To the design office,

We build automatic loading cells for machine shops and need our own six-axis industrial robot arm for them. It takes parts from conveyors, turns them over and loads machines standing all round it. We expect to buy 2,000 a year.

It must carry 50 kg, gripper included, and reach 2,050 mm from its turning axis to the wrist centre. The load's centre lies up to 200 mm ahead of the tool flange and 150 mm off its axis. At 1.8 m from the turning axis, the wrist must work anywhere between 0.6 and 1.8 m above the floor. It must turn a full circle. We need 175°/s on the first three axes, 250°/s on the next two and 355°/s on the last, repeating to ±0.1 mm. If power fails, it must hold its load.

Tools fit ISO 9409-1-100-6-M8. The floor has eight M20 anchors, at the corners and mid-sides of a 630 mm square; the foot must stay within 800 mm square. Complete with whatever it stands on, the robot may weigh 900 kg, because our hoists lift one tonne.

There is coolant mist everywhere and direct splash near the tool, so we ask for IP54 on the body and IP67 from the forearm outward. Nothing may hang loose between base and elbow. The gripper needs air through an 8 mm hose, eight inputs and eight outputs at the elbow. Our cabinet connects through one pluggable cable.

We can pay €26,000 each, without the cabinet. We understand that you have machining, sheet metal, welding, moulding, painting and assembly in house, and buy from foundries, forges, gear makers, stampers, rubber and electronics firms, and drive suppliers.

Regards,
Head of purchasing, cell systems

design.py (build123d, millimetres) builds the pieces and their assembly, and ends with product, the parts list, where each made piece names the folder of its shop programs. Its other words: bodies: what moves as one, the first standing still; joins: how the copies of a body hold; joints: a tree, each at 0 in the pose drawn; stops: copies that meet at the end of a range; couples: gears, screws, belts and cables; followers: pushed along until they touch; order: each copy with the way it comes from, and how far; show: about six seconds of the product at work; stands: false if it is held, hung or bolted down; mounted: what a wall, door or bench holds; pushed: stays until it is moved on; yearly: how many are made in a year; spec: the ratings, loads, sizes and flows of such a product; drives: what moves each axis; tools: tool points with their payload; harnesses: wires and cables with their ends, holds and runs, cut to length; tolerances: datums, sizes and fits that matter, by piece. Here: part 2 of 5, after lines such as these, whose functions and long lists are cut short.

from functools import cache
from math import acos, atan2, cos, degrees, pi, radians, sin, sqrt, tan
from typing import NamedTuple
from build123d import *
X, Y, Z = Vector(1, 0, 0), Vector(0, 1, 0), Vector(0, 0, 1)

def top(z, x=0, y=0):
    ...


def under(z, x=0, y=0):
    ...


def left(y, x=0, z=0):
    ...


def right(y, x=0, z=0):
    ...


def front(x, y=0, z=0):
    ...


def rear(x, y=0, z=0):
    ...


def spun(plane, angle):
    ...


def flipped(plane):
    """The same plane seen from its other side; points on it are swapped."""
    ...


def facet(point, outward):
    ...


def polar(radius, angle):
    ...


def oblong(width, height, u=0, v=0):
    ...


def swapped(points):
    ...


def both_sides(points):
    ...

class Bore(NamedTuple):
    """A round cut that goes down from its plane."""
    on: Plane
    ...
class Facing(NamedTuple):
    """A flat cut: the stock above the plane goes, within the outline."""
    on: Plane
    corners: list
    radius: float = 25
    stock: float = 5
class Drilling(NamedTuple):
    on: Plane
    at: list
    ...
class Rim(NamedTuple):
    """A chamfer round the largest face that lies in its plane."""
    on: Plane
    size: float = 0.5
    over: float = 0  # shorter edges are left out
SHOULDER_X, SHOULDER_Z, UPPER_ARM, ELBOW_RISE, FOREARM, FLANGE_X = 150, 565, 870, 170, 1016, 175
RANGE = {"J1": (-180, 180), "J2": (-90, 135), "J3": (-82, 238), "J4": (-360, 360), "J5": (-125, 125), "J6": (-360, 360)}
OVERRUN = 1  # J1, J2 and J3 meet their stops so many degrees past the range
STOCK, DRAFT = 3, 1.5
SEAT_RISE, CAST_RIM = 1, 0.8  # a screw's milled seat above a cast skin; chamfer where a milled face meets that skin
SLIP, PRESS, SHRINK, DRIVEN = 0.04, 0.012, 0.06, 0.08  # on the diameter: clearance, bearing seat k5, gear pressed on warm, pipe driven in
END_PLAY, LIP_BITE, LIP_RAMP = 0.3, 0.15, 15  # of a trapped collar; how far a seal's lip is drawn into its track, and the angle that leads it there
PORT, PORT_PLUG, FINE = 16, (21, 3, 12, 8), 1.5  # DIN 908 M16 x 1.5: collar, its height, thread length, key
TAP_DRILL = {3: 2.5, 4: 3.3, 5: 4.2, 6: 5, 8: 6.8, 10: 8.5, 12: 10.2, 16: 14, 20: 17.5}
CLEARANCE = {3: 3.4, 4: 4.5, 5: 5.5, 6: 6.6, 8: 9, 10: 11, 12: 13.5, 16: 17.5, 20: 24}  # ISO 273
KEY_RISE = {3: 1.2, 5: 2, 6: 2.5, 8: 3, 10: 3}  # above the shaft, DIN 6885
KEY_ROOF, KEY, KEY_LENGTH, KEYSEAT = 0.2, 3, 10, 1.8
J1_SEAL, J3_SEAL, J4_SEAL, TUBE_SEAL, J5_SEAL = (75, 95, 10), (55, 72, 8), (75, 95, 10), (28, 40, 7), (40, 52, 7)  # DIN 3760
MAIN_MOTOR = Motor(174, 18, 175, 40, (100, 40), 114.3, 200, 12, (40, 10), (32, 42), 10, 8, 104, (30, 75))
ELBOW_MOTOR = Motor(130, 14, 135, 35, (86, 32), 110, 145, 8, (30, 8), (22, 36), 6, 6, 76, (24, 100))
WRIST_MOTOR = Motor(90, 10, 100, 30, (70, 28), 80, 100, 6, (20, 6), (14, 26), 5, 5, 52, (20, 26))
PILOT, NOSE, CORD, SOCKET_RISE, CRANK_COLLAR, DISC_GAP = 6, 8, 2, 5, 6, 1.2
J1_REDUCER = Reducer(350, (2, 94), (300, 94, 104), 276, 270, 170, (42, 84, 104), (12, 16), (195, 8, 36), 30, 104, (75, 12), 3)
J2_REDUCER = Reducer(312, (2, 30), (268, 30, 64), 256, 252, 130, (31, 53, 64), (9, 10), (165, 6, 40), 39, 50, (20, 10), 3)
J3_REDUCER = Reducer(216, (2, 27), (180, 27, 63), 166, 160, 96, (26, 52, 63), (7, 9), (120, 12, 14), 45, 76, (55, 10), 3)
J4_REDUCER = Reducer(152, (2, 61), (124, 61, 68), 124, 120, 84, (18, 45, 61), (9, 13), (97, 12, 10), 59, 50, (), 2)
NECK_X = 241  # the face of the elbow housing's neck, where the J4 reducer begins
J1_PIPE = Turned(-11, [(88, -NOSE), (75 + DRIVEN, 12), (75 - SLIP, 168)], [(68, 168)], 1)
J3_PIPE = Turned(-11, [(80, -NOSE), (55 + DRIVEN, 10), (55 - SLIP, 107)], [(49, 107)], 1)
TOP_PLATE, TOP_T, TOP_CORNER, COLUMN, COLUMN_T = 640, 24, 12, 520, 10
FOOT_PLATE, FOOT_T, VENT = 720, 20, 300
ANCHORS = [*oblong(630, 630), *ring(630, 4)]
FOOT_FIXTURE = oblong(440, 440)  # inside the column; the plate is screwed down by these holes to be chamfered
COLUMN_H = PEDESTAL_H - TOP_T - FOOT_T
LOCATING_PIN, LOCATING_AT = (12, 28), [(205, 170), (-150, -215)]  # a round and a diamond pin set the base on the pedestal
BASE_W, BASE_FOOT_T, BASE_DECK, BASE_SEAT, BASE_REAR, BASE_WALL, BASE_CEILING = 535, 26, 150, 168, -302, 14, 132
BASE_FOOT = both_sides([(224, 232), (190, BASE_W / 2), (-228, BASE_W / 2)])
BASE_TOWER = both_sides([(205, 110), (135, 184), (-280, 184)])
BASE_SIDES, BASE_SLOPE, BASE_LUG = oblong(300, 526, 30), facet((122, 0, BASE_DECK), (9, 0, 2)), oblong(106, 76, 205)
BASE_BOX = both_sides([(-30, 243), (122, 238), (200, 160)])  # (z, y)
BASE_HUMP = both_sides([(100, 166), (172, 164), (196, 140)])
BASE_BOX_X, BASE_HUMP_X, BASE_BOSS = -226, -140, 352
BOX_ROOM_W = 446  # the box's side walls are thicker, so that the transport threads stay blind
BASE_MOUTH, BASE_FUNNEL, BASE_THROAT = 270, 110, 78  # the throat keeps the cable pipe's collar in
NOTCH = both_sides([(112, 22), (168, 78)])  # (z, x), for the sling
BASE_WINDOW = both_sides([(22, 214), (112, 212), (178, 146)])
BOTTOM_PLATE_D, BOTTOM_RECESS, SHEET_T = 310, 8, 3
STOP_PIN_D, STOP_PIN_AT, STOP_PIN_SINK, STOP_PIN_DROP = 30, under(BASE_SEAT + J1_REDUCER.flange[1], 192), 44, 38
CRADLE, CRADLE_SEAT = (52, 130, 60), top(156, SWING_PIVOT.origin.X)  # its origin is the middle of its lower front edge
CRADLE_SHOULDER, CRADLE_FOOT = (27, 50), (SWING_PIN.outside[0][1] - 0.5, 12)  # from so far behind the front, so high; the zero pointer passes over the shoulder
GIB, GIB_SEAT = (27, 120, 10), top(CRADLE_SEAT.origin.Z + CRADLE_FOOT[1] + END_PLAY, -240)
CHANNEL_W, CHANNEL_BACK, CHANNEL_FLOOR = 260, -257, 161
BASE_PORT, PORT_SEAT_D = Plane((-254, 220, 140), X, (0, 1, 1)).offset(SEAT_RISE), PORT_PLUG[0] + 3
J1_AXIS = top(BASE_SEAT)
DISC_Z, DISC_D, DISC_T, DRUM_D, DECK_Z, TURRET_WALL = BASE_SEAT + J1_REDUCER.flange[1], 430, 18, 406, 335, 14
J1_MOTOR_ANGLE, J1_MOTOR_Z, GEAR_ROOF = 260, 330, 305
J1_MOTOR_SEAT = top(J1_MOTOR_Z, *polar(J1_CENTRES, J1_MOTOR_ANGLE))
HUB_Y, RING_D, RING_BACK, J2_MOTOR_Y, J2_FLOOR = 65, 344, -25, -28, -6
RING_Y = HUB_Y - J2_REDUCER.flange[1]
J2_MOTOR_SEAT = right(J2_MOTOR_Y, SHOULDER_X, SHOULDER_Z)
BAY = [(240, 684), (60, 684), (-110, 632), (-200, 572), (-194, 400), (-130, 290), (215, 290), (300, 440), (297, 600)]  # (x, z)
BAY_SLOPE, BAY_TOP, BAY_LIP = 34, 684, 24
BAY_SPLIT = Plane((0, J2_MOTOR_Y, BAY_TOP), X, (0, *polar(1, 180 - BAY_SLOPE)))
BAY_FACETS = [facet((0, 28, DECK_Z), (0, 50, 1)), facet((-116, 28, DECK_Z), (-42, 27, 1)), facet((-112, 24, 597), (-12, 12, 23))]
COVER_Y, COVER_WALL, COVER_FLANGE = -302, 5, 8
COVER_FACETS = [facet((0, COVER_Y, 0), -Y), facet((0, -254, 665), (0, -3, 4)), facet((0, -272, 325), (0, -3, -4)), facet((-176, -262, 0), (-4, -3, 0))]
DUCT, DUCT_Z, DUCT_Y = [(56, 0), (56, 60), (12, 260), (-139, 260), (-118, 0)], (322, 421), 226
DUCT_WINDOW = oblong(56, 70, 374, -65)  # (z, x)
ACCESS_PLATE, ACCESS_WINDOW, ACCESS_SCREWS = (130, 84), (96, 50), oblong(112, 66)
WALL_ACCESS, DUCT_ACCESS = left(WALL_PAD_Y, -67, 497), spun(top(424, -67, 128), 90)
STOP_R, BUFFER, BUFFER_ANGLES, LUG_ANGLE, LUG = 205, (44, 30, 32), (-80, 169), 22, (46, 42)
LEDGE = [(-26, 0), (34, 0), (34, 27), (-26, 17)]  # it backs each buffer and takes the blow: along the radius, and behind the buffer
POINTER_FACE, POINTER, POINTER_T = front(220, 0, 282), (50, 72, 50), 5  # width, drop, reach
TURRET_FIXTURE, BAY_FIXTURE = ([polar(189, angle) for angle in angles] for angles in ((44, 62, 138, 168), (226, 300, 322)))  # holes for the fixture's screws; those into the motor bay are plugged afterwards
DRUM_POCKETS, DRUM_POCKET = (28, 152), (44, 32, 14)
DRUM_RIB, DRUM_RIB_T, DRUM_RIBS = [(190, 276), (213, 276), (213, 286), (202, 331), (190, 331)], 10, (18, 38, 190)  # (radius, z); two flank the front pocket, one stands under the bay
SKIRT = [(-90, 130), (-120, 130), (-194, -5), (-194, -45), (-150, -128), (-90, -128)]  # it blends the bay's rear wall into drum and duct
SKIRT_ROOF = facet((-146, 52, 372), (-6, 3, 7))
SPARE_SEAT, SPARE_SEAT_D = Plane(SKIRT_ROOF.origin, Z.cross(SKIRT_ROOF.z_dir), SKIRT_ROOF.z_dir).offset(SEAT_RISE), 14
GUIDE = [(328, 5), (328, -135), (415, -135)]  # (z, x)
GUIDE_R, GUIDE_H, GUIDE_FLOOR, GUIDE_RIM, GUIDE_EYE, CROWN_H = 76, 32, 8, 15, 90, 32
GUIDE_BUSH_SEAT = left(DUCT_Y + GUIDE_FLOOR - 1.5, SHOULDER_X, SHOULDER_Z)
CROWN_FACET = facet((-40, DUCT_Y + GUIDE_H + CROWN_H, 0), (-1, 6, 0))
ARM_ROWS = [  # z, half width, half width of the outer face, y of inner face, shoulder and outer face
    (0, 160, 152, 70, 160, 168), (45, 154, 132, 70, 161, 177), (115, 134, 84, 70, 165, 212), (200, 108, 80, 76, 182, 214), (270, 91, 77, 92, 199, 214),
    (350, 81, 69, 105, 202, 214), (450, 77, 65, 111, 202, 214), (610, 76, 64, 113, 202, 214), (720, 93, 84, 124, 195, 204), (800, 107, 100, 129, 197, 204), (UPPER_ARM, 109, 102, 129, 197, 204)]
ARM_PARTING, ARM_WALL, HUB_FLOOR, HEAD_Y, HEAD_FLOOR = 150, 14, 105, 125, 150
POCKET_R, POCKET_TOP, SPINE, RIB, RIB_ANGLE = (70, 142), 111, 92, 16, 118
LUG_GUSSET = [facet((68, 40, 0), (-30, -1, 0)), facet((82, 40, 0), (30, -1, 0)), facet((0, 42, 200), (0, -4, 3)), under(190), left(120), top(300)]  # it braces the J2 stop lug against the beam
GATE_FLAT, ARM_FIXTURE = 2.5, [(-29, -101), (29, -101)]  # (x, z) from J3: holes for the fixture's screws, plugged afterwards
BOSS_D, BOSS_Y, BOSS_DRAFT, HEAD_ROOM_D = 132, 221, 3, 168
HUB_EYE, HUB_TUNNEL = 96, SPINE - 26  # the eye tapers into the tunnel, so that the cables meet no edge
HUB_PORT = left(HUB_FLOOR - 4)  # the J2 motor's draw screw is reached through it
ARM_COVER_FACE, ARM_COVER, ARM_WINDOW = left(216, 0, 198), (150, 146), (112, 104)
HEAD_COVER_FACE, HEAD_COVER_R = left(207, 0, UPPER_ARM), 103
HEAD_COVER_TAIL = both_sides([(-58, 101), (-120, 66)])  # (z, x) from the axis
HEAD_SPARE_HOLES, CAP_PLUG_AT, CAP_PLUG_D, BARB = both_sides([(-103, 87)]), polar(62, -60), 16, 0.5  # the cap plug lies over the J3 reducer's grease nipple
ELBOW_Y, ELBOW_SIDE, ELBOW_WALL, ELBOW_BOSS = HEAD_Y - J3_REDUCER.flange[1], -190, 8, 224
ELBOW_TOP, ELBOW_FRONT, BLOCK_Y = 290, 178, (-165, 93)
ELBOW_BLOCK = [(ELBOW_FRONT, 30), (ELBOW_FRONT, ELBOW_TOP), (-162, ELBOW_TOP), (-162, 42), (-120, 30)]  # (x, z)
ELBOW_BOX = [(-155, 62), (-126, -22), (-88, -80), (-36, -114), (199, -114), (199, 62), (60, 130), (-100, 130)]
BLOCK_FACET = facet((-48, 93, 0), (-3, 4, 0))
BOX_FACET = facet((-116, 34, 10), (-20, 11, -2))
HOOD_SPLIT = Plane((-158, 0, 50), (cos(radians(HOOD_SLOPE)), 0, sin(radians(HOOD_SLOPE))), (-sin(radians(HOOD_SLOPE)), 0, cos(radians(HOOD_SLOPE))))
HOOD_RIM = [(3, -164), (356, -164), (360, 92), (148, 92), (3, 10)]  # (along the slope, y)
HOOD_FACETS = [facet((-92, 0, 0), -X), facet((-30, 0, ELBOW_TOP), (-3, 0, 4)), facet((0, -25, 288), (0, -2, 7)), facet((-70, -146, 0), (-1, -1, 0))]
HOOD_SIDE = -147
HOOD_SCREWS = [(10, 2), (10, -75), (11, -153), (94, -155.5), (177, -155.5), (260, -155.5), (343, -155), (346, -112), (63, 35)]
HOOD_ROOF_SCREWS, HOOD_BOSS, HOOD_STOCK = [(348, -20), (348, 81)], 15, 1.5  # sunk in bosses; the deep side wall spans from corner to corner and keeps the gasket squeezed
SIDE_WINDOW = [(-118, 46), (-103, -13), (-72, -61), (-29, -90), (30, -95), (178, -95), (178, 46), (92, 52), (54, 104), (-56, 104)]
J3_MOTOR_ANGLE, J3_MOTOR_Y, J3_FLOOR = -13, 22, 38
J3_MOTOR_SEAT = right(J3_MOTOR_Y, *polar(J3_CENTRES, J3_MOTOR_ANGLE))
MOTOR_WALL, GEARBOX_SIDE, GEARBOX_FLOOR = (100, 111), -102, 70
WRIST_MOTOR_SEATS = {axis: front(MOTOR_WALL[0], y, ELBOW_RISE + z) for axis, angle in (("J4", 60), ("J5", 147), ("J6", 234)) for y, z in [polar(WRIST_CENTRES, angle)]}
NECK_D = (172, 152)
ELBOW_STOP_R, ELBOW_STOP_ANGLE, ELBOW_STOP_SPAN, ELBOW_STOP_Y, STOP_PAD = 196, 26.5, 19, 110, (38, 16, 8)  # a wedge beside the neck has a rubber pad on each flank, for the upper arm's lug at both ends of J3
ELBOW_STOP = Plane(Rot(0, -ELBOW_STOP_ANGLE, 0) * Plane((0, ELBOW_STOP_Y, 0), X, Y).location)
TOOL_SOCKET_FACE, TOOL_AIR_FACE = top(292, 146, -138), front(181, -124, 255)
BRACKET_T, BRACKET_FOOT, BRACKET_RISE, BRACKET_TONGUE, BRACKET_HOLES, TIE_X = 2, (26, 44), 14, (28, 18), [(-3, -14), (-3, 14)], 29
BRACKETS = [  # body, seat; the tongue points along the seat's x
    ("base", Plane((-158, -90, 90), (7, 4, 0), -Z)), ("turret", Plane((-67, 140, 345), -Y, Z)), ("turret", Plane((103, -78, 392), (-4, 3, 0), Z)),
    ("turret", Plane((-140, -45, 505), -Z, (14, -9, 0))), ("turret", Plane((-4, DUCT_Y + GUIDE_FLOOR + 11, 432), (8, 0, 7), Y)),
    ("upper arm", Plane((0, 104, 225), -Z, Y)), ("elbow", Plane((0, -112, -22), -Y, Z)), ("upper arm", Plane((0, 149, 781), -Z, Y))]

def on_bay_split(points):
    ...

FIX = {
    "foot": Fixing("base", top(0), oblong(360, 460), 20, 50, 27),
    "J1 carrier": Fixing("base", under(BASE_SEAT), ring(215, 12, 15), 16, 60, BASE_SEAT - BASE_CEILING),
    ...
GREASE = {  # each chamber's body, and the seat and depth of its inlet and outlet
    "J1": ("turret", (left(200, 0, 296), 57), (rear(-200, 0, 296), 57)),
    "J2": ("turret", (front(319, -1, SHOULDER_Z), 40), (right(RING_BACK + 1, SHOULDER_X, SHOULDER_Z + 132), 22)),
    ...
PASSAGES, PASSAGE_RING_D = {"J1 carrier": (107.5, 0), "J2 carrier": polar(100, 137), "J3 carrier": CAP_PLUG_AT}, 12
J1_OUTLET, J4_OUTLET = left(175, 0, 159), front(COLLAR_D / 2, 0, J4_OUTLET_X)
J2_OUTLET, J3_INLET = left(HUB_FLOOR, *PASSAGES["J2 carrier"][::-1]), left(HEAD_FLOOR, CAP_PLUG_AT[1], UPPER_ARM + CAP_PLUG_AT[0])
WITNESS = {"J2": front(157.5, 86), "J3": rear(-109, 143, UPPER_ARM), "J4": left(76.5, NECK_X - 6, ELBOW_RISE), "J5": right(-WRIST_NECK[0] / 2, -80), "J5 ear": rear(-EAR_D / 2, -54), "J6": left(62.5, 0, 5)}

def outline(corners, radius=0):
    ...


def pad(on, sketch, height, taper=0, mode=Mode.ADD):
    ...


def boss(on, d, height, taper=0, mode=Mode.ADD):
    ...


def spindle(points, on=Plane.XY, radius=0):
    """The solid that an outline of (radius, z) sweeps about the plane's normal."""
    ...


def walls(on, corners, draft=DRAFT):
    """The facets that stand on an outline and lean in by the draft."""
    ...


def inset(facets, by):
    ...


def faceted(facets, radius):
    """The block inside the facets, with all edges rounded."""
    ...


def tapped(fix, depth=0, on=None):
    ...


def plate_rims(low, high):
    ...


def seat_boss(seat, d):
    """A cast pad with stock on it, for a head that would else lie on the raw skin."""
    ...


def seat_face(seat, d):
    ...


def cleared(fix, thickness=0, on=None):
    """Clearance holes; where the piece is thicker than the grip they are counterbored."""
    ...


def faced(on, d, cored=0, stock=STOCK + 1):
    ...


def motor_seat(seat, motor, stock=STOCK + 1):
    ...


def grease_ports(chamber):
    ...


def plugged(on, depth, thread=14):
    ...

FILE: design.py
def locating_holes(on, at):
    return Drilling(on, at, LOCATING_PIN[0], LOCATING_PIN[1] / 2 + 1, reamed=True)


def witness_mark(on):
    return Drilling(on, [(0, 0)], 3, 1.2, point=118)


def cutters(cut):
    if isinstance(cut, Facing):
        return [Solid.extrude((cut.on * outline(cut.corners, cut.radius)).face(), cut.on.z_dir * cut.stock)]
    r = cut.d / 2
    if isinstance(cut, Bore):
        mouth = [(r + cut.lead, 0), (r, -cut.lead)] if cut.lead else [(r, 0)]
        return [spindle([(0, 0), *mouth, (r, -cut.depth), (0, -cut.depth)], cut.on)]
    points, z = [(0, 0)], 0
    for d, depth in filter(None, (cut.head, cut.thread, (cut.d, cut.depth))):
        points, z = [*points, (d / 2, z), (d / 2, -depth)], -depth
    hole = spindle([*points, (0, z - r / tan(radians(cut.point / 2)))])
    return [cut.on.location * Pos(u, v) * hole for u, v in cut.at]


def rim_of(skin, on):
    lying = [face for face in skin.filter_by(on) if abs(on.to_local_coords(face.center()).Z) < 0.01]
    return max(lying, key=lambda face: face.area).outer_wire()


def machine(*cuts):
    for cut in cuts:
        if isinstance(cut, Rim):
            chamfer([edge for edge in rim_of(faces(), cut.on).edges() if edge.length > cut.over], cut.size)
        else:
            add(cutters(cut), mode=Mode.SUBTRACT, clean=False)


def ramp_line(d, end, small, angle):
    return [(d / 2, end - (d - small) / 2 / tan(radians(angle))), (small / 2, end)]


def contour(piece, inner=False):
    """One side of a turned piece as (radius, z), with its outer corners chamfered."""
    steps, way = (piece.inside, -1) if inner else (piece.outside, 1)
    points, z = [], piece.start
    for k, (d, end) in enumerate(steps):
        r, edge = d / 2, piece.edge
        broken = [d > 0 and (not 0 <= j < len(steps) or way * (d - steps[j][0]) > 3 * edge) for j in (k - 1, k + 1)]
        points += [(r - way * edge, z), (r, z + edge)] if broken[0] else [(r, z)]
        if not inner and piece.ramp[:1] == (end,):
            points += ramp_line(d, *piece.ramp)
        else:
            points += [(r, end - edge), (r - way * edge, end)] if broken[1] else [(r, end)]
        z = end
    return list(dict.fromkeys(points)) or [(0, piece.start), (0, piece.outside[-1][1])]


def groove(outer, root, start, end):
    add(spindle(oblong(outer - root, end - start, outer / 2, (start + end) / 2)), mode=Mode.SUBTRACT)


def turn(piece):
    revolve(Plane.XZ * outline([*contour(piece), *reversed(contour(piece, True))]), Axis.Z)
    if piece.groove:
        groove(*piece.groove)


def turned(piece):
    with BuildPart() as part:
        turn(piece)
    return part.part


def keyway_top(bore, key):
    return bore / 2 + KEY_RISE[key] + KEY_ROOF


def keyway(bore, key, start, end, play=0):
    height = keyway_top(bore, key)
    pad(top(start), outline(oblong(height, key + play, height / 2)), end - start, mode=Mode.SUBTRACT)


def key_shape(length, width):
    with BuildSketch(mode=Mode.PRIVATE) as sketch:
        SlotOverall(length, width, rotation=90)
    return sketch.sketch


def fitted_key(d, key, start, end):
    pad(front(d / 2 - 2, 0, (start + end) / 2), key_shape(end - start - 3, key - SLIP), 2 + KEY_RISE[key])


def keyseat_floor(d, z):
    return front(d / 2 - KEYSEAT, 0, z)


def plate(sketch, thickness, *holes):
    """A flat piece with groups of (points, diameter)."""
    with BuildPart() as part:
        with BuildSketch():
            add(sketch)
            for points, d in holes:
                with Locations(*points):
                    Circle(d / 2, mode=Mode.SUBTRACT)
        extrude(amount=thickness)
    return part.part


def screw_holes(name):
    return FIX[name].at, CLEARANCE[FIX[name].size]


def round_ended(centre, radius, corners, corner, less=0):
    """An arc about centre, closed by its tangents and the corners (anticlockwise), and drawn in by less."""
    centre = Vector(centre)

    def touch(point, side):
        way = Vector(point) - centre
        return centre + Vector(polar(radius, degrees(atan2(way.Y, way.X) + side * acos(radius / way.length))))

    start, end = touch(corners[-1], 1), touch(corners[0], -1)
    with BuildSketch(mode=Mode.PRIVATE) as sketch:
        with BuildLine():
            Polyline(end, *corners, start)
            TangentArc(start, end, tangent=start - Vector(corners[-1]))
        make_face()
        fillet([v for v in sketch.vertices() if (Vector(v) - centre).length > radius + 1], corner)
        if less:
            offset(amount=-less)
    return sketch.sketch


def finished(form, room, cuts):
    with BuildPart() as part:
        add(form)
        add(room, mode=Mode.SUBTRACT)
        machine(*cuts.values())
    return part.part


# ================================================================ pedestal
TOP_PLATE_CUTS = {"threads for the base": tapped(FIX["foot"]._replace(length=54)), "pin holes": locating_holes(top(0), LOCATING_AT)}
TOP_PLATE_RIMS, FOOT_PLATE_RIMS = plate_rims(-TOP_T, 0), plate_rims(0, FOOT_T)
FOOT_PLATE_HOLES = Drilling(top(FOOT_T), FOOT_FIXTURE, 7, FOOT_T + 4)


def make_pedestal_top():
    with BuildPart() as part:
        with BuildSketch(top(-TOP_T)):
            RectangleRounded(TOP_PLATE, TOP_PLATE, TOP_CORNER)
        extrude(amount=TOP_T)
        machine(*TOP_PLATE_CUTS.values(), *TOP_PLATE_RIMS.values())
    return part.part


def make_pedestal_wall():
    return plate(outline(oblong(COLUMN - COLUMN_T, COLUMN_H)), COLUMN_T)


def pedestal_foot_blank():
    return plate(outline(oblong(FOOT_PLATE, FOOT_PLATE), 20), FOOT_T, (ANCHORS, CLEARANCE[20]), ([(0, 0)], VENT))


def make_pedestal_foot():
    with BuildPart() as part:
        add(pedestal_foot_blank())
        machine(FOOT_PLATE_HOLES, *FOOT_PLATE_RIMS.values())
    return part.part


# ================================================================ base
def base_blocks():
    """Tower, side blocks, connector box and the hump between box and ring."""
    deck, behind = facet((0, 0, BASE_DECK), Z), facet((BASE_REAR - 60, 0, 0), -X)
    return [[*walls(top(0), BASE_TOWER, 2), deck],
            [*walls(top(0), BASE_SIDES, 2), BASE_SLOPE, deck.offset(-2)],
            [*walls(rear(0), BASE_BOX, 0), behind, facet((BASE_BOX_X, 0, 0), (30, 0, 1))],
            [*walls(rear(0), BASE_HUMP, 0), behind, facet((BASE_HUMP_X, 0, BASE_DECK), (2, 0, 1))]]


def channel_facets():
    """The room across the hump in which the stop's cradle slides."""
    return [*walls(top(CHANNEL_FLOOR), both_sides([(-100, CHANNEL_W / 2), (CHANNEL_BACK, CHANNEL_W / 2)]), -2), under(CHANNEL_FLOOR), top(230)]


@cache
def base_form():
    with BuildPart() as part:
        pad(top(-STOCK), outline(BASE_FOOT, 12), BASE_FOOT_T + STOCK, 2)
        fillet(part.edges().group_by(Axis.Z)[-1], 4)
        for facets in base_blocks():
            add(faceted([*facets, under(-25)], 9))
        add(faceted([*walls(top(0), BASE_LUG, 2), top(BASE_DECK + 2 + STOCK), under(-25)], 3))
        for side in (1, -1):
            add(faceted([*walls(left(0, 5), NOTCH, 0), facet((0, side * 300, 0), Y * side), facet((0, side * 228, NOTCH[0][0]), (0, -side * 3, -2))], 8), mode=Mode.SUBTRACT)
        add(faceted(channel_facets(), 2), mode=Mode.SUBTRACT)
        pad(GIB_SEAT.offset(-12), outline(oblong(36, GIB[1] + 4, -7), 4), 12 + STOCK, 3)
        seat_boss(BASE_PORT, PORT_SEAT_D)
        boss(top(BASE_DECK - 10), BASE_BOSS, BASE_SEAT + STOCK - BASE_DECK + 10, 3)
        split(bisect_by=top(-STOCK))
        split(bisect_by=facet((BASE_REAR - STOCK, 0, 0), X))
    return part.part


@cache
def base_room():
    tower, sides, box, _ = (inset(facets, BASE_WALL) for facets in base_blocks())
    floor, back = under(BASE_WALL), rear(BASE_REAR + 18)
    with BuildPart() as part:
        add(faceted([*tower, floor], 8))
        add(faceted([*sides, floor.offset(-1), top(NOTCH[0][0] - BASE_WALL)], 8))
        add(faceted([*box, left(BOX_ROOM_W / 2), right(-BOX_ROOM_W / 2), floor.offset(-1), back], 8))
        boss(top(BASE_CEILING - STOCK), 254, 20, -20, Mode.SUBTRACT)
        boss(top(0), 330, 24, 10, Mode.SUBTRACT)
        add(faceted([*inset(channel_facets(), -2 * BASE_WALL), FIX["base earth"].on, under(BASE_DECK - BASE_WALL + 2)], 6), mode=Mode.SUBTRACT)
        pad(flipped(BRACKETS[0][1]), outline(oblong(50, 30), 6), 110, -2, Mode.SUBTRACT)
        boss(top(-STOCK), BASE_MOUTH, 40)
        add(spindle([(0, 100), (BASE_FUNNEL / 2, 100), (BASE_FUNNEL / 2, BASE_CEILING + 1), (BASE_THROAT / 2, BASE_DECK), (BASE_THROAT / 2, BASE_SEAT + STOCK), (0, BASE_SEAT + STOCK)]))
        pad(rear(BASE_REAR + 30), outline(BASE_WINDOW, 12), 30 + STOCK)
    return part.part


BASE_CUTS = {
    "mounting face": Facing(under(0), oblong(600, 640, 0, -25), 40),
    "recess for the bottom plate": Bore(under(0), BOTTOM_PLATE_D + 3, BOTTOM_RECESS, BASE_MOUTH),
    "seat of the carrier screws": faced(under(BASE_CEILING), 262, BASE_FUNNEL, STOCK),
    "threads for the bottom plate": tapped(FIX["bottom plate"]),
    "access to the bracket screws": Drilling(FIX["bracket 1"].on.offset(FIX["bracket 1"].on.origin.Z), BRACKET_HOLES, 12, 26),
    "threads for the bracket": tapped(FIX["bracket 1"]),
    "reducer face": faced(J1_AXIS, BASE_BOSS + 4, BASE_THROAT),
    "reducer pilot": Bore(J1_AXIS, J1_REDUCER.nose, END_PLAY - J1_PIPE.start, BASE_THROAT, 1, True),
    "zero block pad": Facing(FIX["zero block"].on, oblong(80, 130, -4), 25),
    "carrier screw holes": Drilling(J1_AXIS, swapped(FIX["J1 carrier"].at), CLEARANCE[16], FIX["J1 carrier"].grip + 1),
    "foot holes": cleared(FIX["foot"]._replace(grip=BASE_FOOT_T - 2), BASE_FOOT_T + 1),
    "threads for the zero block": tapped(FIX["zero block"]),
    "connector face": Facing(rear(BASE_REAR), oblong(280, 560, 100), 40),
    "threads for the connector plate": tapped(FIX["connector plate"]),
    "eyebolt threads": Drilling(top(BASE_DECK), oblong(184, 464, 5), TAP_DRILL[12], 28, (12, 24), (20, 3)),
    "seat of the port plug": seat_face(BASE_PORT, PORT_SEAT_D),
    "spare cable port": Drilling(BASE_PORT, [(0, 0)], PORT - FINE, BASE_WALL + 8, (PORT, BASE_WALL + 5), fine=FINE),
    "pin holes": locating_holes(under(0), swapped(LOCATING_AT)),
    "seat of the gib": Facing(GIB_SEAT, oblong(GIB[0] + 3, GIB[1] + 24), 8, STOCK + 1),
    "slideway of the cradle": Facing(CRADLE_SEAT, oblong(CRADLE[0] + 2, CHANNEL_W - 16, 0.5 - CRADLE[0] / 2), 8, CRADLE_FOOT[1] + 1),
    "threads for the gib": tapped(FIX["gib"]),
    "threads for the shear screws": tapped(FIX["shear"]),
    "earth threads": tapped(FIX["base earth"]),
    "grease passage": Drilling(J1_AXIS, swapped([PASSAGES["J1 carrier"]]), 5, BASE_SEAT - J1_OUTLET.origin.Z),
    "grease outlet": plugged(J1_OUTLET.offset(0.5), J1_OUTLET.origin.Y - PASSAGES["J1 carrier"][0]),
    "left transport threads": Drilling(left(243, -265), [(30, 0), (95, 0)], TAP_DRILL[8], 14, (8, 11)),
    "right transport threads": Drilling(right(-243, -265), [(0, 30), (0, 95)], TAP_DRILL[8], 14, (8, 11)),
}


def make_base():
    return finished(base_form(), base_room(), BASE_CUTS)


# ================================================================ turret
def bay_facets():
    return [*walls(right(0), BAY, 0), *BAY_FACETS]


def buffer_seats():
    return [Plane(FIX["buffers"].on.location * Rot(0, 0, angle) * Pos(STOP_R, 0)) for angle in BUFFER_ANGLES]


@cache
def turret_form():
    rim = DISC_Z + DISC_T
    with BuildPart() as part:
        add(faceted([*bay_facets(), BAY_SPLIT.offset(40)], 12))
        split(bisect_by=BAY_SPLIT.offset(STOCK), keep=Keep.BOTTOM)
        add(spindle([(0, DISC_Z - 20), (DISC_D / 2 + 1, DISC_Z - 20), (DISC_D / 2 - 1, rim), (DRUM_D / 2, rim + 3), (DRUM_D / 2 - 2, DECK_Z), (0, DECK_Z)], radius=5))
        add(spindle([(0, RING_BACK), (RING_D / 2, RING_BACK), (RING_D / 2, RING_Y + STOCK), (0, RING_Y + STOCK)], left(0, SHOULDER_X, SHOULDER_Z), 6))
        boss(J1_MOTOR_SEAT.offset(-75), 108, 50, DRAFT)
        split(bisect_by=top(DISC_Z - STOCK))
        duct = faceted([*walls(top(DUCT_Z[0]), DUCT), top(DUCT_Z[1]), under(DUCT_Z[0])], 9)
        add(duct.split(left(DUCT_Y + STOCK), Keep.BOTTOM))
        add(faceted([*walls(top(DECK_Z), SKIRT, 3), SKIRT_ROOF, top(DUCT_Z[1] - 8), under(DECK_Z - 14)], 8))
        seat_boss(SPARE_SEAT, SPARE_SEAT_D)
        for angle in DRUM_RIBS:
            pad(Plane(Rot(0, 0, angle) * right(DRUM_RIB_T / 2).location), outline(DRUM_RIB), DRUM_RIB_T)
        for seat in (WALL_ACCESS, DUCT_ACCESS):
            pad(seat.offset(-12), outline(oblong(*ACCESS_PLATE), 8), 12)
        for seat, side in zip(buffer_seats(), (-1, 1)):
            pad(seat.offset(-22), outline(oblong(BUFFER[0], BUFFER[1] + 8, 0, side * 4), 4), 22)
            pad(seat.offset(-21), outline([(u, side * (v + BUFFER[1] / 2)) for u, v in LEDGE], 3), 21 + BUFFER[2])
        pad(POINTER_FACE.offset(-30), outline(oblong(POINTER[0] + 4, 32), 5), 30 + STOCK)
        for angle in DRUM_POCKETS:
            mouth = Plane(Rot(0, 0, angle) * front(DRUM_D / 2 - DRUM_POCKET[2], 0, 308).location)
            pad(mouth, outline(oblong(*DRUM_POCKET[:2]), 7), 20, -5, Mode.SUBTRACT)
        for seat, _ in (*GREASE["J1"][1:], *GREASE["J2"][1:]):
            boss(seat, 18, 6, -15, Mode.SUBTRACT)
    return part.part


@cache
def turret_room():
    floor = under(J1_MOTOR_Z + STOCK)
    with BuildPart() as part:
        add(faceted([*inset(bay_facets(), TURRET_WALL), left(6), floor, BAY_SPLIT.offset(-17)], 6))
        add(faceted([*inset(walls(BAY_SPLIT, on_bay_split(BAY), 0), BAY_LIP), floor, flipped(BAY_SPLIT).offset(34), BAY_SPLIT.offset(30)], 4))
        pad(J2_MOTOR_SEAT.offset(-2), outline(oblong(MAIN_MOTOR.side + 11, MAIN_MOTOR.side + 11), 25), 60)
        boss(left(RING_BACK, SHOULDER_X, SHOULDER_Z), RING_D - 4, 60, mode=Mode.SUBTRACT)
        pad(J2_MOTOR_SEAT.offset(-5), outline(oblong(MAIN_MOTOR.side + 2, MAIN_MOTOR.side + 2), 24), 5 + STOCK, mode=Mode.SUBTRACT)
        add(faceted([*inset([*walls(top(DUCT_Z[0]), DUCT)], 12)[:2], *inset(walls(top(DUCT_Z[0]), DUCT), 12)[3:4], right(-20), left(DUCT_Y - 17), top(DUCT_Z[1] - 12), under(DECK_Z + 2)], 6))
        pad(left(DUCT_Y - 30), outline(DUCT_WINDOW, 10), 50)
        for seat in (WALL_ACCESS, DUCT_ACCESS):
            pad(seat.offset(-36), outline(oblong(*ACCESS_WINDOW), 10), 50)
        for (_, seat), height in zip(BRACKETS[1:4], (12, 64, 8)):
            pad(flipped(seat), outline(oblong(44, 28), 6), height, -3, Mode.SUBTRACT)
        boss(top(DISC_Z - 20), J1_REDUCER.spigot[0] - 14, GEAR_ROOF - STOCK - DISC_Z + 20)
        boss(top(DISC_Z), 82, 90)
        boss(J1_MOTOR_SEAT.offset(-58), 84, 70)
        boss(left(J2_FLOOR + STOCK, SHOULDER_X, SHOULDER_Z), J2_REDUCER.spigot[0] - 2 * STOCK, 60)
        boss(J2_MOTOR_SEAT.offset(-30), MAIN_MOTOR.pilot - 2 * STOCK, 45)
    return part.part


def shoulder_threads(through):
    """The case screws above the motor cover go right through the ring."""
    return tapped(FIX["J2 case"], 62 * through)._replace(at=[p for p in FIX["J2 case"].at if (p[0] > 125) == through])


TURRET_CUTS = {
    "J1 reducer face": faced(under(DISC_Z), DISC_D + 34, J1_REDUCER.spigot[0] - 14),
    "edge of the J1 reducer face": Rim(under(DISC_Z), CAST_RIM, over=DISC_D),  # the motor's boss lies past the mill's travel
    "J1 gear room": Bore(under(DISC_Z), 292, GEAR_ROOF - STOCK - DISC_Z, J1_REDUCER.spigot[0] - 14),
    "J1 gear roof": faced(under(GEAR_ROOF), 290, 82, STOCK),
    "J1 reducer pilot": Bore(under(DISC_Z), J1_REDUCER.spigot[0], 11, 292, 1, True),
    "J1 seal seat": Bore(under(GEAR_ROOF), J1_SEAL[1], J1_SEAL[2] + 1, 82, 1, True),
    "threads for the J1 case": tapped(FIX["J1 case"]),
    "stop pin hole": Bore(STOP_PIN_AT, STOP_PIN_D, STOP_PIN_SINK, 0, 0.5, True),
    "fixture holes": Drilling(under(DISC_Z - STOCK), swapped(TURRET_FIXTURE), 7, DECK_Z - DISC_Z + 20),
    "plugged fixture holes": Drilling(under(DISC_Z - STOCK), swapped(BAY_FIXTURE), TAP_DRILL[8], DECK_Z - DISC_Z + 20, (8, 28)),
    "mouths of the fixture holes": Drilling(under(DISC_Z - STOCK), swapped(TURRET_FIXTURE + BAY_FIXTURE), 17, 9, point=118),
    "J2 reducer face": faced(FIX["J2 case"].on, RING_D + 2, J2_REDUCER.spigot[0] - 2 * STOCK),
    "J2 reducer pilot": Bore(FIX["J2 case"].on, J2_REDUCER.spigot[0], RING_Y - J2_FLOOR - STOCK, J2_REDUCER.spigot[0] - 2 * STOCK, 1, True),
    "J2 reducer floor": faced(left(J2_FLOOR, SHOULDER_X, SHOULDER_Z), J2_REDUCER.spigot[0] - 2, MAIN_MOTOR.pilot - 2 * STOCK, STOCK),
    "duct face": Facing(left(DUCT_Y), oblong(110, 260, 372, -60)),
    "blind threads for the J2 case": shoulder_threads(False),
    "through threads for the J2 case": shoulder_threads(True),
    "threads for the buffers": tapped(FIX["buffers"], 27),
    "threads for the wall plate": tapped(FIX["wall plate"], 30),
    "threads for the cable guide": tapped(FIX["cable guide"]),
    "cover face": Facing(BAY_SPLIT, on_bay_split([(345, BAY_TOP + 2), (-245, BAY_TOP + 2), (-245, 265), (345, 265)]), 40, STOCK + 1),
    "threads for the motor cover": tapped(FIX["motor cover"]),
    "J1 motor seat": motor_seat(J1_MOTOR_SEAT, MAIN_MOTOR),
    "J1 motor pilot": Bore(J1_MOTOR_SEAT, MAIN_MOTOR.pilot, PILOT + 1, 84, 0.5, True),
    "threads for the J1 motor": tapped(FIX["J1 motor"]),
    "threads for the duct plate": tapped(FIX["duct plate"]),
    "J2 motor seat": motor_seat(J2_MOTOR_SEAT, MAIN_MOTOR),
    "J2 motor pilot": Bore(J2_MOTOR_SEAT, MAIN_MOTOR.pilot, J2_FLOOR - J2_MOTOR_Y + 1, MAIN_MOTOR.pilot - 2 * STOCK, 0.5, True),
    "threads for the J2 motor": tapped(FIX["J2 motor"]),
    "pointer pad": Facing(POINTER_FACE, oblong(170, 59, 0, -13), 25, STOCK + 1),
    "threads for the pointer": tapped(FIX["pointer"]),
    "seat of the spare screw": seat_face(SPARE_SEAT, SPARE_SEAT_D),
    "spare thread": tapped(FIX["turret spare"]),
    **{f"threads for bracket {k}": tapped(FIX[f"bracket {k}"]) for k in (2, 3, 4)},
    **grease_ports("J1"), **grease_ports("J2"),
}


def make_turret():
    return finished(turret_form(), turret_room(), TURRET_CUTS)


def motor_cover_facets():
    roof = [f for f in inset(walls(right(0), BAY, 0), 17) if f.z_dir.Z > 0.5]
    return [*inset(walls(BAY_SPLIT, on_bay_split(BAY), 3), BAY_LIP - COVER_WALL), *roof, *COVER_FACETS]


def motor_cover_outline():
    return outline(on_bay_split([(x, max(z, 298)) for x, z in BAY]), 12)


@cache
def motor_cover_form():
    with BuildPart() as part:
        add(faceted([*motor_cover_facets(), flipped(BAY_SPLIT).offset(40)], 12))
        split(bisect_by=BAY_SPLIT)
        pad(BAY_SPLIT.offset(-STOCK), motor_cover_outline(), COVER_FLANGE + STOCK, 3)
    return part.part


@cache
def motor_cover_room():
    return faceted([*inset(motor_cover_facets(), COVER_WALL), flipped(BAY_SPLIT).offset(40)], 7).split(BAY_SPLIT.offset(-STOCK))


MOTOR_COVER_CUTS = {
    "joint face": Facing(flipped(BAY_SPLIT), oblong(520, 560, -233, 50), 40),
    "screw holes": cleared(FIX["motor cover"], COVER_FLANGE + 1),
}


def make_motor_cover():
    return finished(motor_cover_form(), motor_cover_room(), MOTOR_COVER_CUTS)


def guide_outline(less=0):
    return round_ended((SHOULDER_Z, SHOULDER_X), GUIDE_R, GUIDE, 20, less)


@cache
def cable_guide_form():
    with BuildPart() as part:
        pad(left(DUCT_Y - STOCK), guide_outline(-1), GUIDE_H + 2 * STOCK, DRAFT)
    return part.part


@cache
def cable_guide_room():
    with BuildPart() as part:
        pad(left(DUCT_Y + GUIDE_FLOOR), guide_outline(GUIDE_RIM), GUIDE_H - GUIDE_FLOOR + STOCK)
        fillet(part.edges().group_by(Axis.Y)[0], 3)
        pad(flipped(BRACKETS[4][1]), outline(oblong(46, 14, 0, -3), 5), 12, -5, Mode.SUBTRACT)
        boss(left(DUCT_Y - STOCK, SHOULDER_X, SHOULDER_Z), GUIDE_EYE - 2 * STOCK, 20)
        pad(left(DUCT_Y - STOCK), outline(DUCT_WINDOW, 10), 20)
    return part.part


GUIDE_FIELD = oblong(400, 440, 485, 45)
CABLE_GUIDE_CUTS = {
    "back face": Facing(right(DUCT_Y), swapped(GUIDE_FIELD), 40),
    "rim": Facing(FIX["cable cover"].on, GUIDE_FIELD, 40),
    "seat of the bush": faced(GUIDE_BUSH_SEAT, GUIDE_EYE + 8, GUIDE_EYE - 2 * STOCK),
    "eye": Bore(GUIDE_BUSH_SEAT, GUIDE_EYE, GUIDE_BUSH_SEAT.origin.Y - DUCT_Y + 0.5, GUIDE_EYE - 2 * STOCK, 0.5, True),
    "screw holes": cleared(FIX["cable guide"], GUIDE_FLOOR + 1),
    "threads for the cover": tapped(FIX["cable cover"]),
    "threads for the bracket": tapped(FIX["bracket 5"]),
}


def make_cable_guide():
    return finished(cable_guide_form(), cable_guide_room(), CABLE_GUIDE_CUTS)


def crown(less, radius):
    """The cable cover's raised middle, or the room inside it."""
    joint = FIX["cable cover"].on
    with BuildPart(mode=Mode.PRIVATE) as part:
        pad(joint.offset(-STOCK), round_ended((SHOULDER_Z, SHOULDER_X), GUIDE_R, GUIDE, 48, 11 + less), CROWN_H + STOCK - less, 25)
        split(bisect_by=CROWN_FACET.offset(-less), keep=Keep.BOTTOM)
        roof = [face for face in part.faces() if face.normal_at().Y > 0.9]
        fillet([edge for face in roof for edge in face.edges() if sum(edge in other.edges() for other in roof) == 1], radius)
    return part.part


@cache
def cable_cover_form():
    with BuildPart() as part:
        pad(FIX["cable cover"].on.offset(-STOCK), guide_outline(), COVER_FLANGE + STOCK, 3)
        add(crown(0, 12))
    return part.part


@cache
def cable_cover_room():
    return crown(COVER_WALL, 7)


CABLE_COVER_CUTS = {
    "joint face": Facing(right(DUCT_Y + GUIDE_H), swapped(GUIDE_FIELD), 40),
    "screw holes": cleared(FIX["cable cover"], COVER_FLANGE + 1),
}


def make_cable_cover():
    return finished(cable_cover_form(), cable_cover_room(), CABLE_COVER_CUTS)


# ================================================================ upper arm
def arm_row(z):
    """The sizes at any z, on curves that pass through the rows and never overshoot them."""
    rates = [[(v - u) / (b[0] - a[0]) for u, v in zip(a, b)] for a, b in zip(ARM_ROWS, ARM_ROWS[1:])]
    level = [0] * len(ARM_ROWS[0])
    slopes = [level, *([2 * p * q / (p + q) if p * q > 0 else 0 for p, q in zip(a, b)] for a, b in zip(rates, rates[1:])), level]
    k = max(i for i, row in enumerate(ARM_ROWS[:-1]) if row[0] <= z)
    h = ARM_ROWS[k + 1][0] - ARM_ROWS[k][0]
    t = (z - ARM_ROWS[k][0]) / h
    return [(1 + 2 * t) * (1 - t) ** 2 * a + t * (1 - t) ** 2 * h * p + t * t * (3 - 2 * t) * b + t * t * (t - 1) * h * q for a, b, p, q in zip(ARM_ROWS[k], ARM_ROWS[k + 1], slopes[k], slopes[k + 1])][1:]


def arm_section(z, wall=0):
    half, face, inner, shoulder, outer = arm_row(z)
    lean = tan(radians(2.5))
    if wall:
        side = [(half - wall - 2, inner + wall), (half - wall, shoulder - wall), (face - wall, outer - wall)]
    else:
        side = [(half - lean * (ARM_PARTING - inner), inner), (half, ARM_PARTING), (half - lean * (shoulder - ARM_PARTING), shoulder), (face, outer)]
    with BuildSketch(mode=Mode.PRIVATE) as sketch:
        Polygon(*side, *((-x, y) for x, y in reversed(side)), align=None)
        levels = sketch.vertices().group_by(Axis.Y)
        fillet([*levels[0], *levels[-2], *levels[-1]], 7 if wall else 10)
    return top(z) * sketch.sketch.face()


def hub_pockets():
    with BuildSketch(mode=Mode.PRIVATE) as sketch:
        Circle(POCKET_R[1])
        Circle(POCKET_R[0], mode=Mode.SUBTRACT)
        Rectangle(200, SPINE, align=(Align.MIN, Align.CENTER), mode=Mode.SUBTRACT)
        with Locations((POCKET_TOP, 0)):
            Rectangle(100, 400, align=(Align.MIN, Align.CENTER), mode=Mode.SUBTRACT)
        for angle in (RIB_ANGLE, -RIB_ANGLE):
            Rectangle(200, RIB, angle, (Align.MIN, Align.CENTER), Mode.SUBTRACT)
        fillet(sketch.vertices(), 12)
    return sketch.sketch


def head_cover_outline(less=0):
    return round_ended((0, 0), HEAD_COVER_R, HEAD_COVER_TAIL, 14, less)


def head_window():
    return round_ended((0, 0), HEAD_ROOM_D / 2, both_sides([(-112, 42)]), 12)


def elbow_lug():
    """Its flanks lie flat on the elbow's pads; (x, z) from J3"""
    low, high = RANGE["J3"]
    first, last = (ELBOW_STOP_ANGLE + end + side * (ELBOW_STOP_SPAN / 2 + OVERRUN) for end, side in ((high, 1), (low, -1)))
    near, far = (ELBOW_STOP_R + side * STOP_PAD[0] / 2 for side in (-1, 1))
    return outline([polar(near, first), polar(far, first), polar(far, last), polar(near, last)], 3)

@cache
def upper_arm_form():
    with BuildPart() as part:
        sections = [arm_section(UPPER_ARM * k / 29) for k in range(30)]
        loft(sections)
        for section, side in ((sections[0], Keep.TOP), (sections[-1], Keep.BOTTOM)):
            revolve(section.split(Plane.YZ, side), Axis((0, 0, section.center().Z), Y), 180)
        boss(right(80), 290, 80 - HUB_Y + STOCK, 5)
        boss(right(140, 0, UPPER_ARM), 190, 140 - HEAD_Y + STOCK, 5)
        pad(ARM_COVER_FACE.offset(-14), outline(oblong(ARM_COVER[0] + 2, ARM_COVER[1] + 2), 11), 14 + STOCK, 3)
        pad(HEAD_COVER_FACE.offset(-14), head_cover_outline(-1), 14 + STOCK, 3)
        boss(left(ARM_PARTING), BOSS_D, BOSS_Y - ARM_PARTING, BOSS_DRAFT)
        pad(Plane(Rot(0, LUG_ANGLE, 0) * right(100, 0, STOP_R).location), outline(oblong(LUG[1] + 4, LUG[0] + 2), 7), 100 - RING_Y - 3, 2)
        add(faceted(LUG_GUSSET, 4))
        pad(right(ARM_PARTING, 0, UPPER_ARM), offset(elbow_lug(), 1.2, mode=Mode.PRIVATE), ARM_PARTING - ELBOW_Y, DRAFT)
        for pocket in hub_pockets().faces():
            pad(left(HUB_FLOOR), pocket, 125, -DRAFT, Mode.SUBTRACT)
    return part.part


@cache
def upper_arm_room():
    with BuildPart() as part:
        loft([arm_section(128 + 32 * k, ARM_WALL) for k in range(23)])
        pad(left(HUB_FLOOR), outline(oblong(180, HUB_TUNNEL, 80), 10), 56)
        pad(left(HUB_FLOOR + 1), round_ended((0, 0), HUB_EYE / 2 - 0.5, both_sides([(68, 3 - HUB_TUNNEL / 2)]), 3), 54)
        pad(front(14 - SPINE / 2), outline([(150, 20), (172, 45), (196, 110), (196, 150), (150, 150)]), SPINE - 28)
        boss(HUB_PORT, HUB_EYE, BOSS_Y - HUB_PORT.origin.Y)
        pad(ARM_COVER_FACE.offset(-40), outline(oblong(*ARM_WINDOW), 14), 40 + STOCK)
        pad(left(HEAD_FLOOR + STOCK, 0, UPPER_ARM), head_window(), HEAD_COVER_FACE.origin.Y - HEAD_FLOOR)
        boss(right(HEAD_FLOOR + STOCK, 0, UPPER_ARM), 150, 20, mode=Mode.SUBTRACT)
        boss(left(HEAD_Y - STOCK, 0, UPPER_ARM), 72, 40)
        for (_, seat), height in ((BRACKETS[5], 20), (BRACKETS[7], 14)):
            pad(flipped(seat), outline(oblong(46, 26), 6), height, -3, Mode.SUBTRACT)
    return part.part


UPPER_ARM_CUTS = {
    "hub face": faced(right(HUB_Y), 300),
    "hub pilot": Bore(right(HUB_Y), J2_REDUCER.nose, NOSE + 1, 0, 1, True),
    "head face": faced(right(HEAD_Y, 0, UPPER_ARM), 190, 72),
    "head pilot": Bore(right(HEAD_Y, 0, UPPER_ARM), J3_REDUCER.nose, END_PLAY - J3_PIPE.start, 72, 1, True),
    "gate flat": Facing(under(GATE_FLAT - ARM_ROWS[0][1]), oblong(90, 100, 123), 2, 8),
    "fixture holes": Drilling(right(HEAD_Y - 5, 0, UPPER_ARM), ARM_FIXTURE, TAP_DRILL[8], 28, (8, 26)),
    "hub port": Drilling(HUB_PORT, [(0, 0)], PORT - FINE, 30, (PORT, 16), fine=FINE),
    "arm cover pad": Facing(ARM_COVER_FACE, oblong(190, 190), 10, STOCK + 1),
    "head cover pad": Facing(HEAD_COVER_FACE, oblong(270, 250, -8), 10, STOCK + 1),
    "seat of the J3 carrier screws": faced(left(HEAD_FLOOR, 0, UPPER_ARM), 146, 72),
    "outer hub holes": cleared(FIX["J2 carrier"], HUB_FLOOR - HUB_Y + 1),
    "inner hub holes": cleared(FIX["J2 carrier, inner"], HUB_FLOOR - HUB_Y + 1),
    "head holes": cleared(FIX["J3 carrier"]),
    "threads for the arm cover": tapped(FIX["arm cover"]),
    "threads for the head cover": tapped(FIX["head cover"]),
    "spare threads at the head": Drilling(HEAD_COVER_FACE, HEAD_SPARE_HOLES, TAP_DRILL[8], 17, (8, 14)),
    "spare threads at the hub": Drilling(left(169), both_sides([polar(146, RIB_ANGLE)]), TAP_DRILL[8], 19, (8, 16)),
    **{f"threads for bracket {k}": tapped(FIX[f"bracket {k}"]) for k in (6, 8)},
    "earth thread": tapped(FIX["arm earth"]),
    "J2 grease outlet": plugged(J2_OUTLET, HUB_FLOOR - HUB_Y + 1),
    "J3 grease inlet": Drilling(J3_INLET, [(0, 0)], TAP_DRILL[6], HEAD_FLOOR - HEAD_Y + 1, (6, 10)),
    **{f"{axis} witness mark": witness_mark(WITNESS[axis]) for axis in ("J2", "J3")},
}


def make_upper_arm():
    return finished(upper_arm_form(), upper_arm_room(), UPPER_ARM_CUTS)


# ================================================================ elbow
def block_facets():
    return [*walls(right(BLOCK_Y[1]), ELBOW_BLOCK, 1), left(BLOCK_Y[1]), right(BLOCK_Y[0]), BLOCK_FACET]


def box_facets():
    return [*walls(right(34), ELBOW_BOX, 1), left(34), BOX_FACET]


def stop_flanks():
    """The seats of the two rubber pads."""
    middle = [Plane((ELBOW_STOP_R, -side * STOP_PAD[2], -STOP_PAD[1] / 2), X, Y * side) for side in (1, -1)]
    return [Plane(spun(ELBOW_STOP, side * ELBOW_STOP_SPAN / 2).location * seat.location) for side, seat in zip((1, -1), middle)]


def stop_wedge():
    near, far = (ELBOW_STOP_R + side * (STOP_PAD[0] / 2 + 3) for side in (-1, 1))
    ends = [rear(near), top(0), under(-70), *(facet((far + 24, 0, 0), (6, side * 5, 0)) for side in (1, -1)), facet((far + 24, 0, -22), (1, 0, -1))]
    return faceted([*stop_flanks(), *(Plane(ELBOW_STOP.location * end.location) for end in ends)], 2)


@cache
def elbow_housing_form():
    neck = [(0, 150), (NECK_D[0] / 2 + 3, 150), (NECK_D[0] / 2 + 3, ELBOW_FRONT + 2), (NECK_D[1] / 2 + 3, ELBOW_FRONT + 18), (NECK_D[1] / 2, NECK_X + STOCK), (0, NECK_X + STOCK)]
    with BuildPart() as part:
        add(faceted(block_facets(), 12))
        add(faceted([*box_facets(), right(ELBOW_SIDE - 40)], 16))
        split(bisect_by=HOOD_SPLIT.offset(STOCK), keep=Keep.BOTTOM)
        split(bisect_by=right(ELBOW_SIDE - STOCK), keep=Keep.BOTTOM)
        boss(left(10), ELBOW_BOSS + 3, ELBOW_Y + STOCK - 10, DRAFT)
        add(spindle([(0, 0), (47, 0), (45, 57), (0, 57)], flipped(J3_MOTOR_SEAT), 6))
        add(spindle(neck, front(0, 0, ELBOW_RISE), 3))
        pad(TOOL_SOCKET_FACE.offset(-12), outline(oblong(42, 42), 5), 12 + STOCK, 3)
        boss(TOOL_AIR_FACE.offset(-12), 30, 12 + STOCK, 3)
        add(stop_wedge())
    return part.part


@cache
def elbow_housing_room():
    block, lip = inset(block_facets(), ELBOW_WALL), HOOD_SPLIT.offset(-17)
    motor_wall = front(MOTOR_WALL[0] - STOCK)
    with BuildPart() as part:
        add(faceted([*block, lip], 5))
        add(faceted([*inset(box_facets(), ELBOW_WALL), left(J3_MOTOR_Y - STOCK), right(ELBOW_SIDE + 15), lip.offset(-1)], 6))
        add(faceted([*inset(block, 0.5), right(HOOD_SIDE + COVER_WALL), facet(HOOD_SPLIT.from_local_coords((18, 0)), -HOOD_SPLIT.x_dir), flipped(HOOD_SPLIT).offset(30), HOOD_SPLIT.offset(25), motor_wall.offset(1)], 4))
        pad(right(ELBOW_SIDE + 25), outline(SIDE_WINDOW, 14), 45)
        boss(left(J3_MOTOR_Y - STOCK), ELBOW_BOSS, 90, mode=Mode.SUBTRACT)
        boss(flipped(Plane(HOOD_SPLIT.location * Pos(*HOOD_SCREWS[-1], STOCK))), 22, 22, mode=Mode.SUBTRACT)
        pad(flipped(BRACKETS[6][1]), outline(oblong(46, 14, 0, -3), 5), 85, mode=Mode.SUBTRACT)
        add(faceted([flipped(motor_wall), right(GEARBOX_SIDE - 10), under(GEARBOX_FLOOR - 10), top(400), left(200), front(300)], 3), mode=Mode.SUBTRACT)
        add(faceted([*block, rear(MOTOR_WALL[1]), right(GEARBOX_SIDE), under(GEARBOX_FLOOR), HOOD_SPLIT.offset(-9)], 2))
        for at in HOOD_ROOF_SCREWS:
            boss(flipped(Plane(HOOD_SPLIT.location * Pos(*at))), 14, 20, mode=Mode.SUBTRACT)
        add(spindle([(0, 160), (66, 160), (66, 198), (39, 214), (39, 270), (0, 270)], front(0, 0, ELBOW_RISE), 5))
        for seat in WRIST_MOTOR_SEATS.values():
            boss(seat.offset(-10), WRIST_MOTOR.pilot - 2 * STOCK, 30)
        boss(left(J3_FLOOR + STOCK), 164, 80)
        boss(left(10), 60, 40)
        boss(flipped(J3_MOTOR_SEAT).offset(-10), 72, 58)
    return part.part


ELBOW_CUTS = {
    "J3 reducer face": faced(left(ELBOW_Y), ELBOW_BOSS + 10, 164),
    "edge of the J3 reducer face": Rim(left(ELBOW_Y), CAST_RIM),
    "J3 gear room": Bore(left(ELBOW_Y), 170, ELBOW_Y - J3_FLOOR - STOCK, 164),
    "J3 gear floor": faced(left(J3_FLOOR), 168, 60, STOCK),
    "J3 reducer pilot": Bore(left(ELBOW_Y), J3_REDUCER.spigot[0], 37, 170, 1, True),
    "J3 seal seat": Bore(left(J3_FLOOR), J3_SEAL[1], J3_SEAL[2] + 1, 60, 1, True),
    "threads for the J3 case": tapped(FIX["J3 case"]),
    "side cover face": Facing(right(ELBOW_SIDE), oblong(440, 330, 20, 8), 40),
    "J3 motor seat": motor_seat(J3_MOTOR_SEAT, ELBOW_MOTOR),
    "J3 motor pilot": Bore(J3_MOTOR_SEAT, ELBOW_MOTOR.pilot, PILOT + 1, 72, 0.5, True),
    "threads for the J3 motor": tapped(FIX["J3 motor"]._replace(length=31)),
    "threads for the side cover": tapped(FIX["side cover"]._replace(length=15)),
    "hood face": Facing(HOOD_SPLIT, oblong(440, 360, 160, -48), 40, STOCK + 1),
    "edge of the side cover face": Rim(right(ELBOW_SIDE), CAST_RIM),
    "threads for the hood": tapped(FIX["hood"]._replace(at=[*HOOD_SCREWS, *HOOD_ROOF_SCREWS])),
    "spare threads": tapped(FIX["elbow spares"]),
    "J4 witness mark": witness_mark(WITNESS["J4"]),
    **{f"{axis} motor seat": motor_seat(flipped(seat), WRIST_MOTOR, 9) for axis, seat in WRIST_MOTOR_SEATS.items()},
    **{f"{axis} motor pilot": Bore(flipped(seat), WRIST_MOTOR.pilot, 12, WRIST_MOTOR.pilot - 2 * STOCK, 0.5, True) for axis, seat in WRIST_MOTOR_SEATS.items()},
    **{f"threads for the {axis} motor": tapped(FIX[f"{axis} motor"]._replace(length=21)) for axis in WRIST_MOTOR_SEATS},
    "J4 reducer face": faced(FIX["J4 carrier"].on, NECK_D[1] + 10, 78),
    "edge of the J4 reducer face": Rim(FIX["J4 carrier"].on, CAST_RIM),
    "J4 reducer pilot": Bore(FIX["J4 carrier"].on, J4_REDUCER.nose, 32, 78, 1, True),
    "threads for the J4 carrier": tapped(FIX["J4 carrier"]),
    "air outlet": Drilling(TOOL_AIR_FACE.offset(4), [(0, 0)], 12 - FINE, 28, (12, 24), (32, 4), fine=FINE),
    "tool socket pad": Facing(TOOL_SOCKET_FACE, oblong(54, 90), 10, STOCK + 1),
    "tool socket hole": Drilling(TOOL_SOCKET_FACE, [(0, 0)], 22, 20),
    "threads for the tool socket": tapped(FIX["tool socket"]._replace(length=14)),
    "threads for the bracket": tapped(FIX["bracket 7"]),
    **grease_ports("J3"), **grease_ports("J4"),
}


def make_elbow_housing():
    return finished(elbow_housing_form(), elbow_housing_room(), ELBOW_CUTS)


def hood_facets():
    lean = HOOD_SPLIT.z_dir * tan(radians(DRAFT))
    sides = [facet(HOOD_SPLIT.from_local_coords((0, y)), Y * way + lean) for y, way in ((BLOCK_Y[1], 1), (HOOD_SIDE, -1))]
    return [*sides, *(f for f in block_facets() if f.z_dir.Z > 0.9), BLOCK_FACET, *HOOD_FACETS]


@cache
def elbow_hood_form():
    with BuildPart() as part:
        add(faceted([*hood_facets(), flipped(HOOD_SPLIT).offset(40)], 12))
        split(bisect_by=HOOD_SPLIT.offset(-HOOD_STOCK))
        pad(HOOD_SPLIT.offset(-HOOD_STOCK), outline(HOOD_RIM, 10), COVER_FLANGE + HOOD_STOCK, 2)
    return part.part


@cache
def elbow_hood_room():
    with BuildPart() as part:
        add(faceted([*inset(hood_facets(), COVER_WALL), flipped(HOOD_SPLIT).offset(40)], 7))
        for at in HOOD_ROOF_SCREWS:
            boss(Plane(HOOD_SPLIT.location * Pos(*at, -2 * STOCK)), HOOD_BOSS, 110, -DRAFT, Mode.SUBTRACT)
        split(bisect_by=HOOD_SPLIT.offset(-STOCK))
    return part.part.solids().sort_by(SortBy.VOLUME)[-1]


HOOD_CUTS = {
    "joint face": Facing(flipped(HOOD_SPLIT), oblong(340, 450, -35, 185), 40, HOOD_STOCK + 0.5),
    "gate flat": Facing(Plane(HOOD_SPLIT.from_local_coords((HOOD_RIM[0][0] + 0.5, -40)), Y, -HOOD_SPLIT.x_dir), oblong(180, 14, -37, -4), 1),
    "screw holes": cleared(FIX["hood"], COVER_FLANGE + 1),
    "roof screw holes": cleared(FIX["hood roof"], 22),
}


def make_elbow_hood():
    return finished(elbow_hood_form(), elbow_hood_room(), HOOD_CUTS)
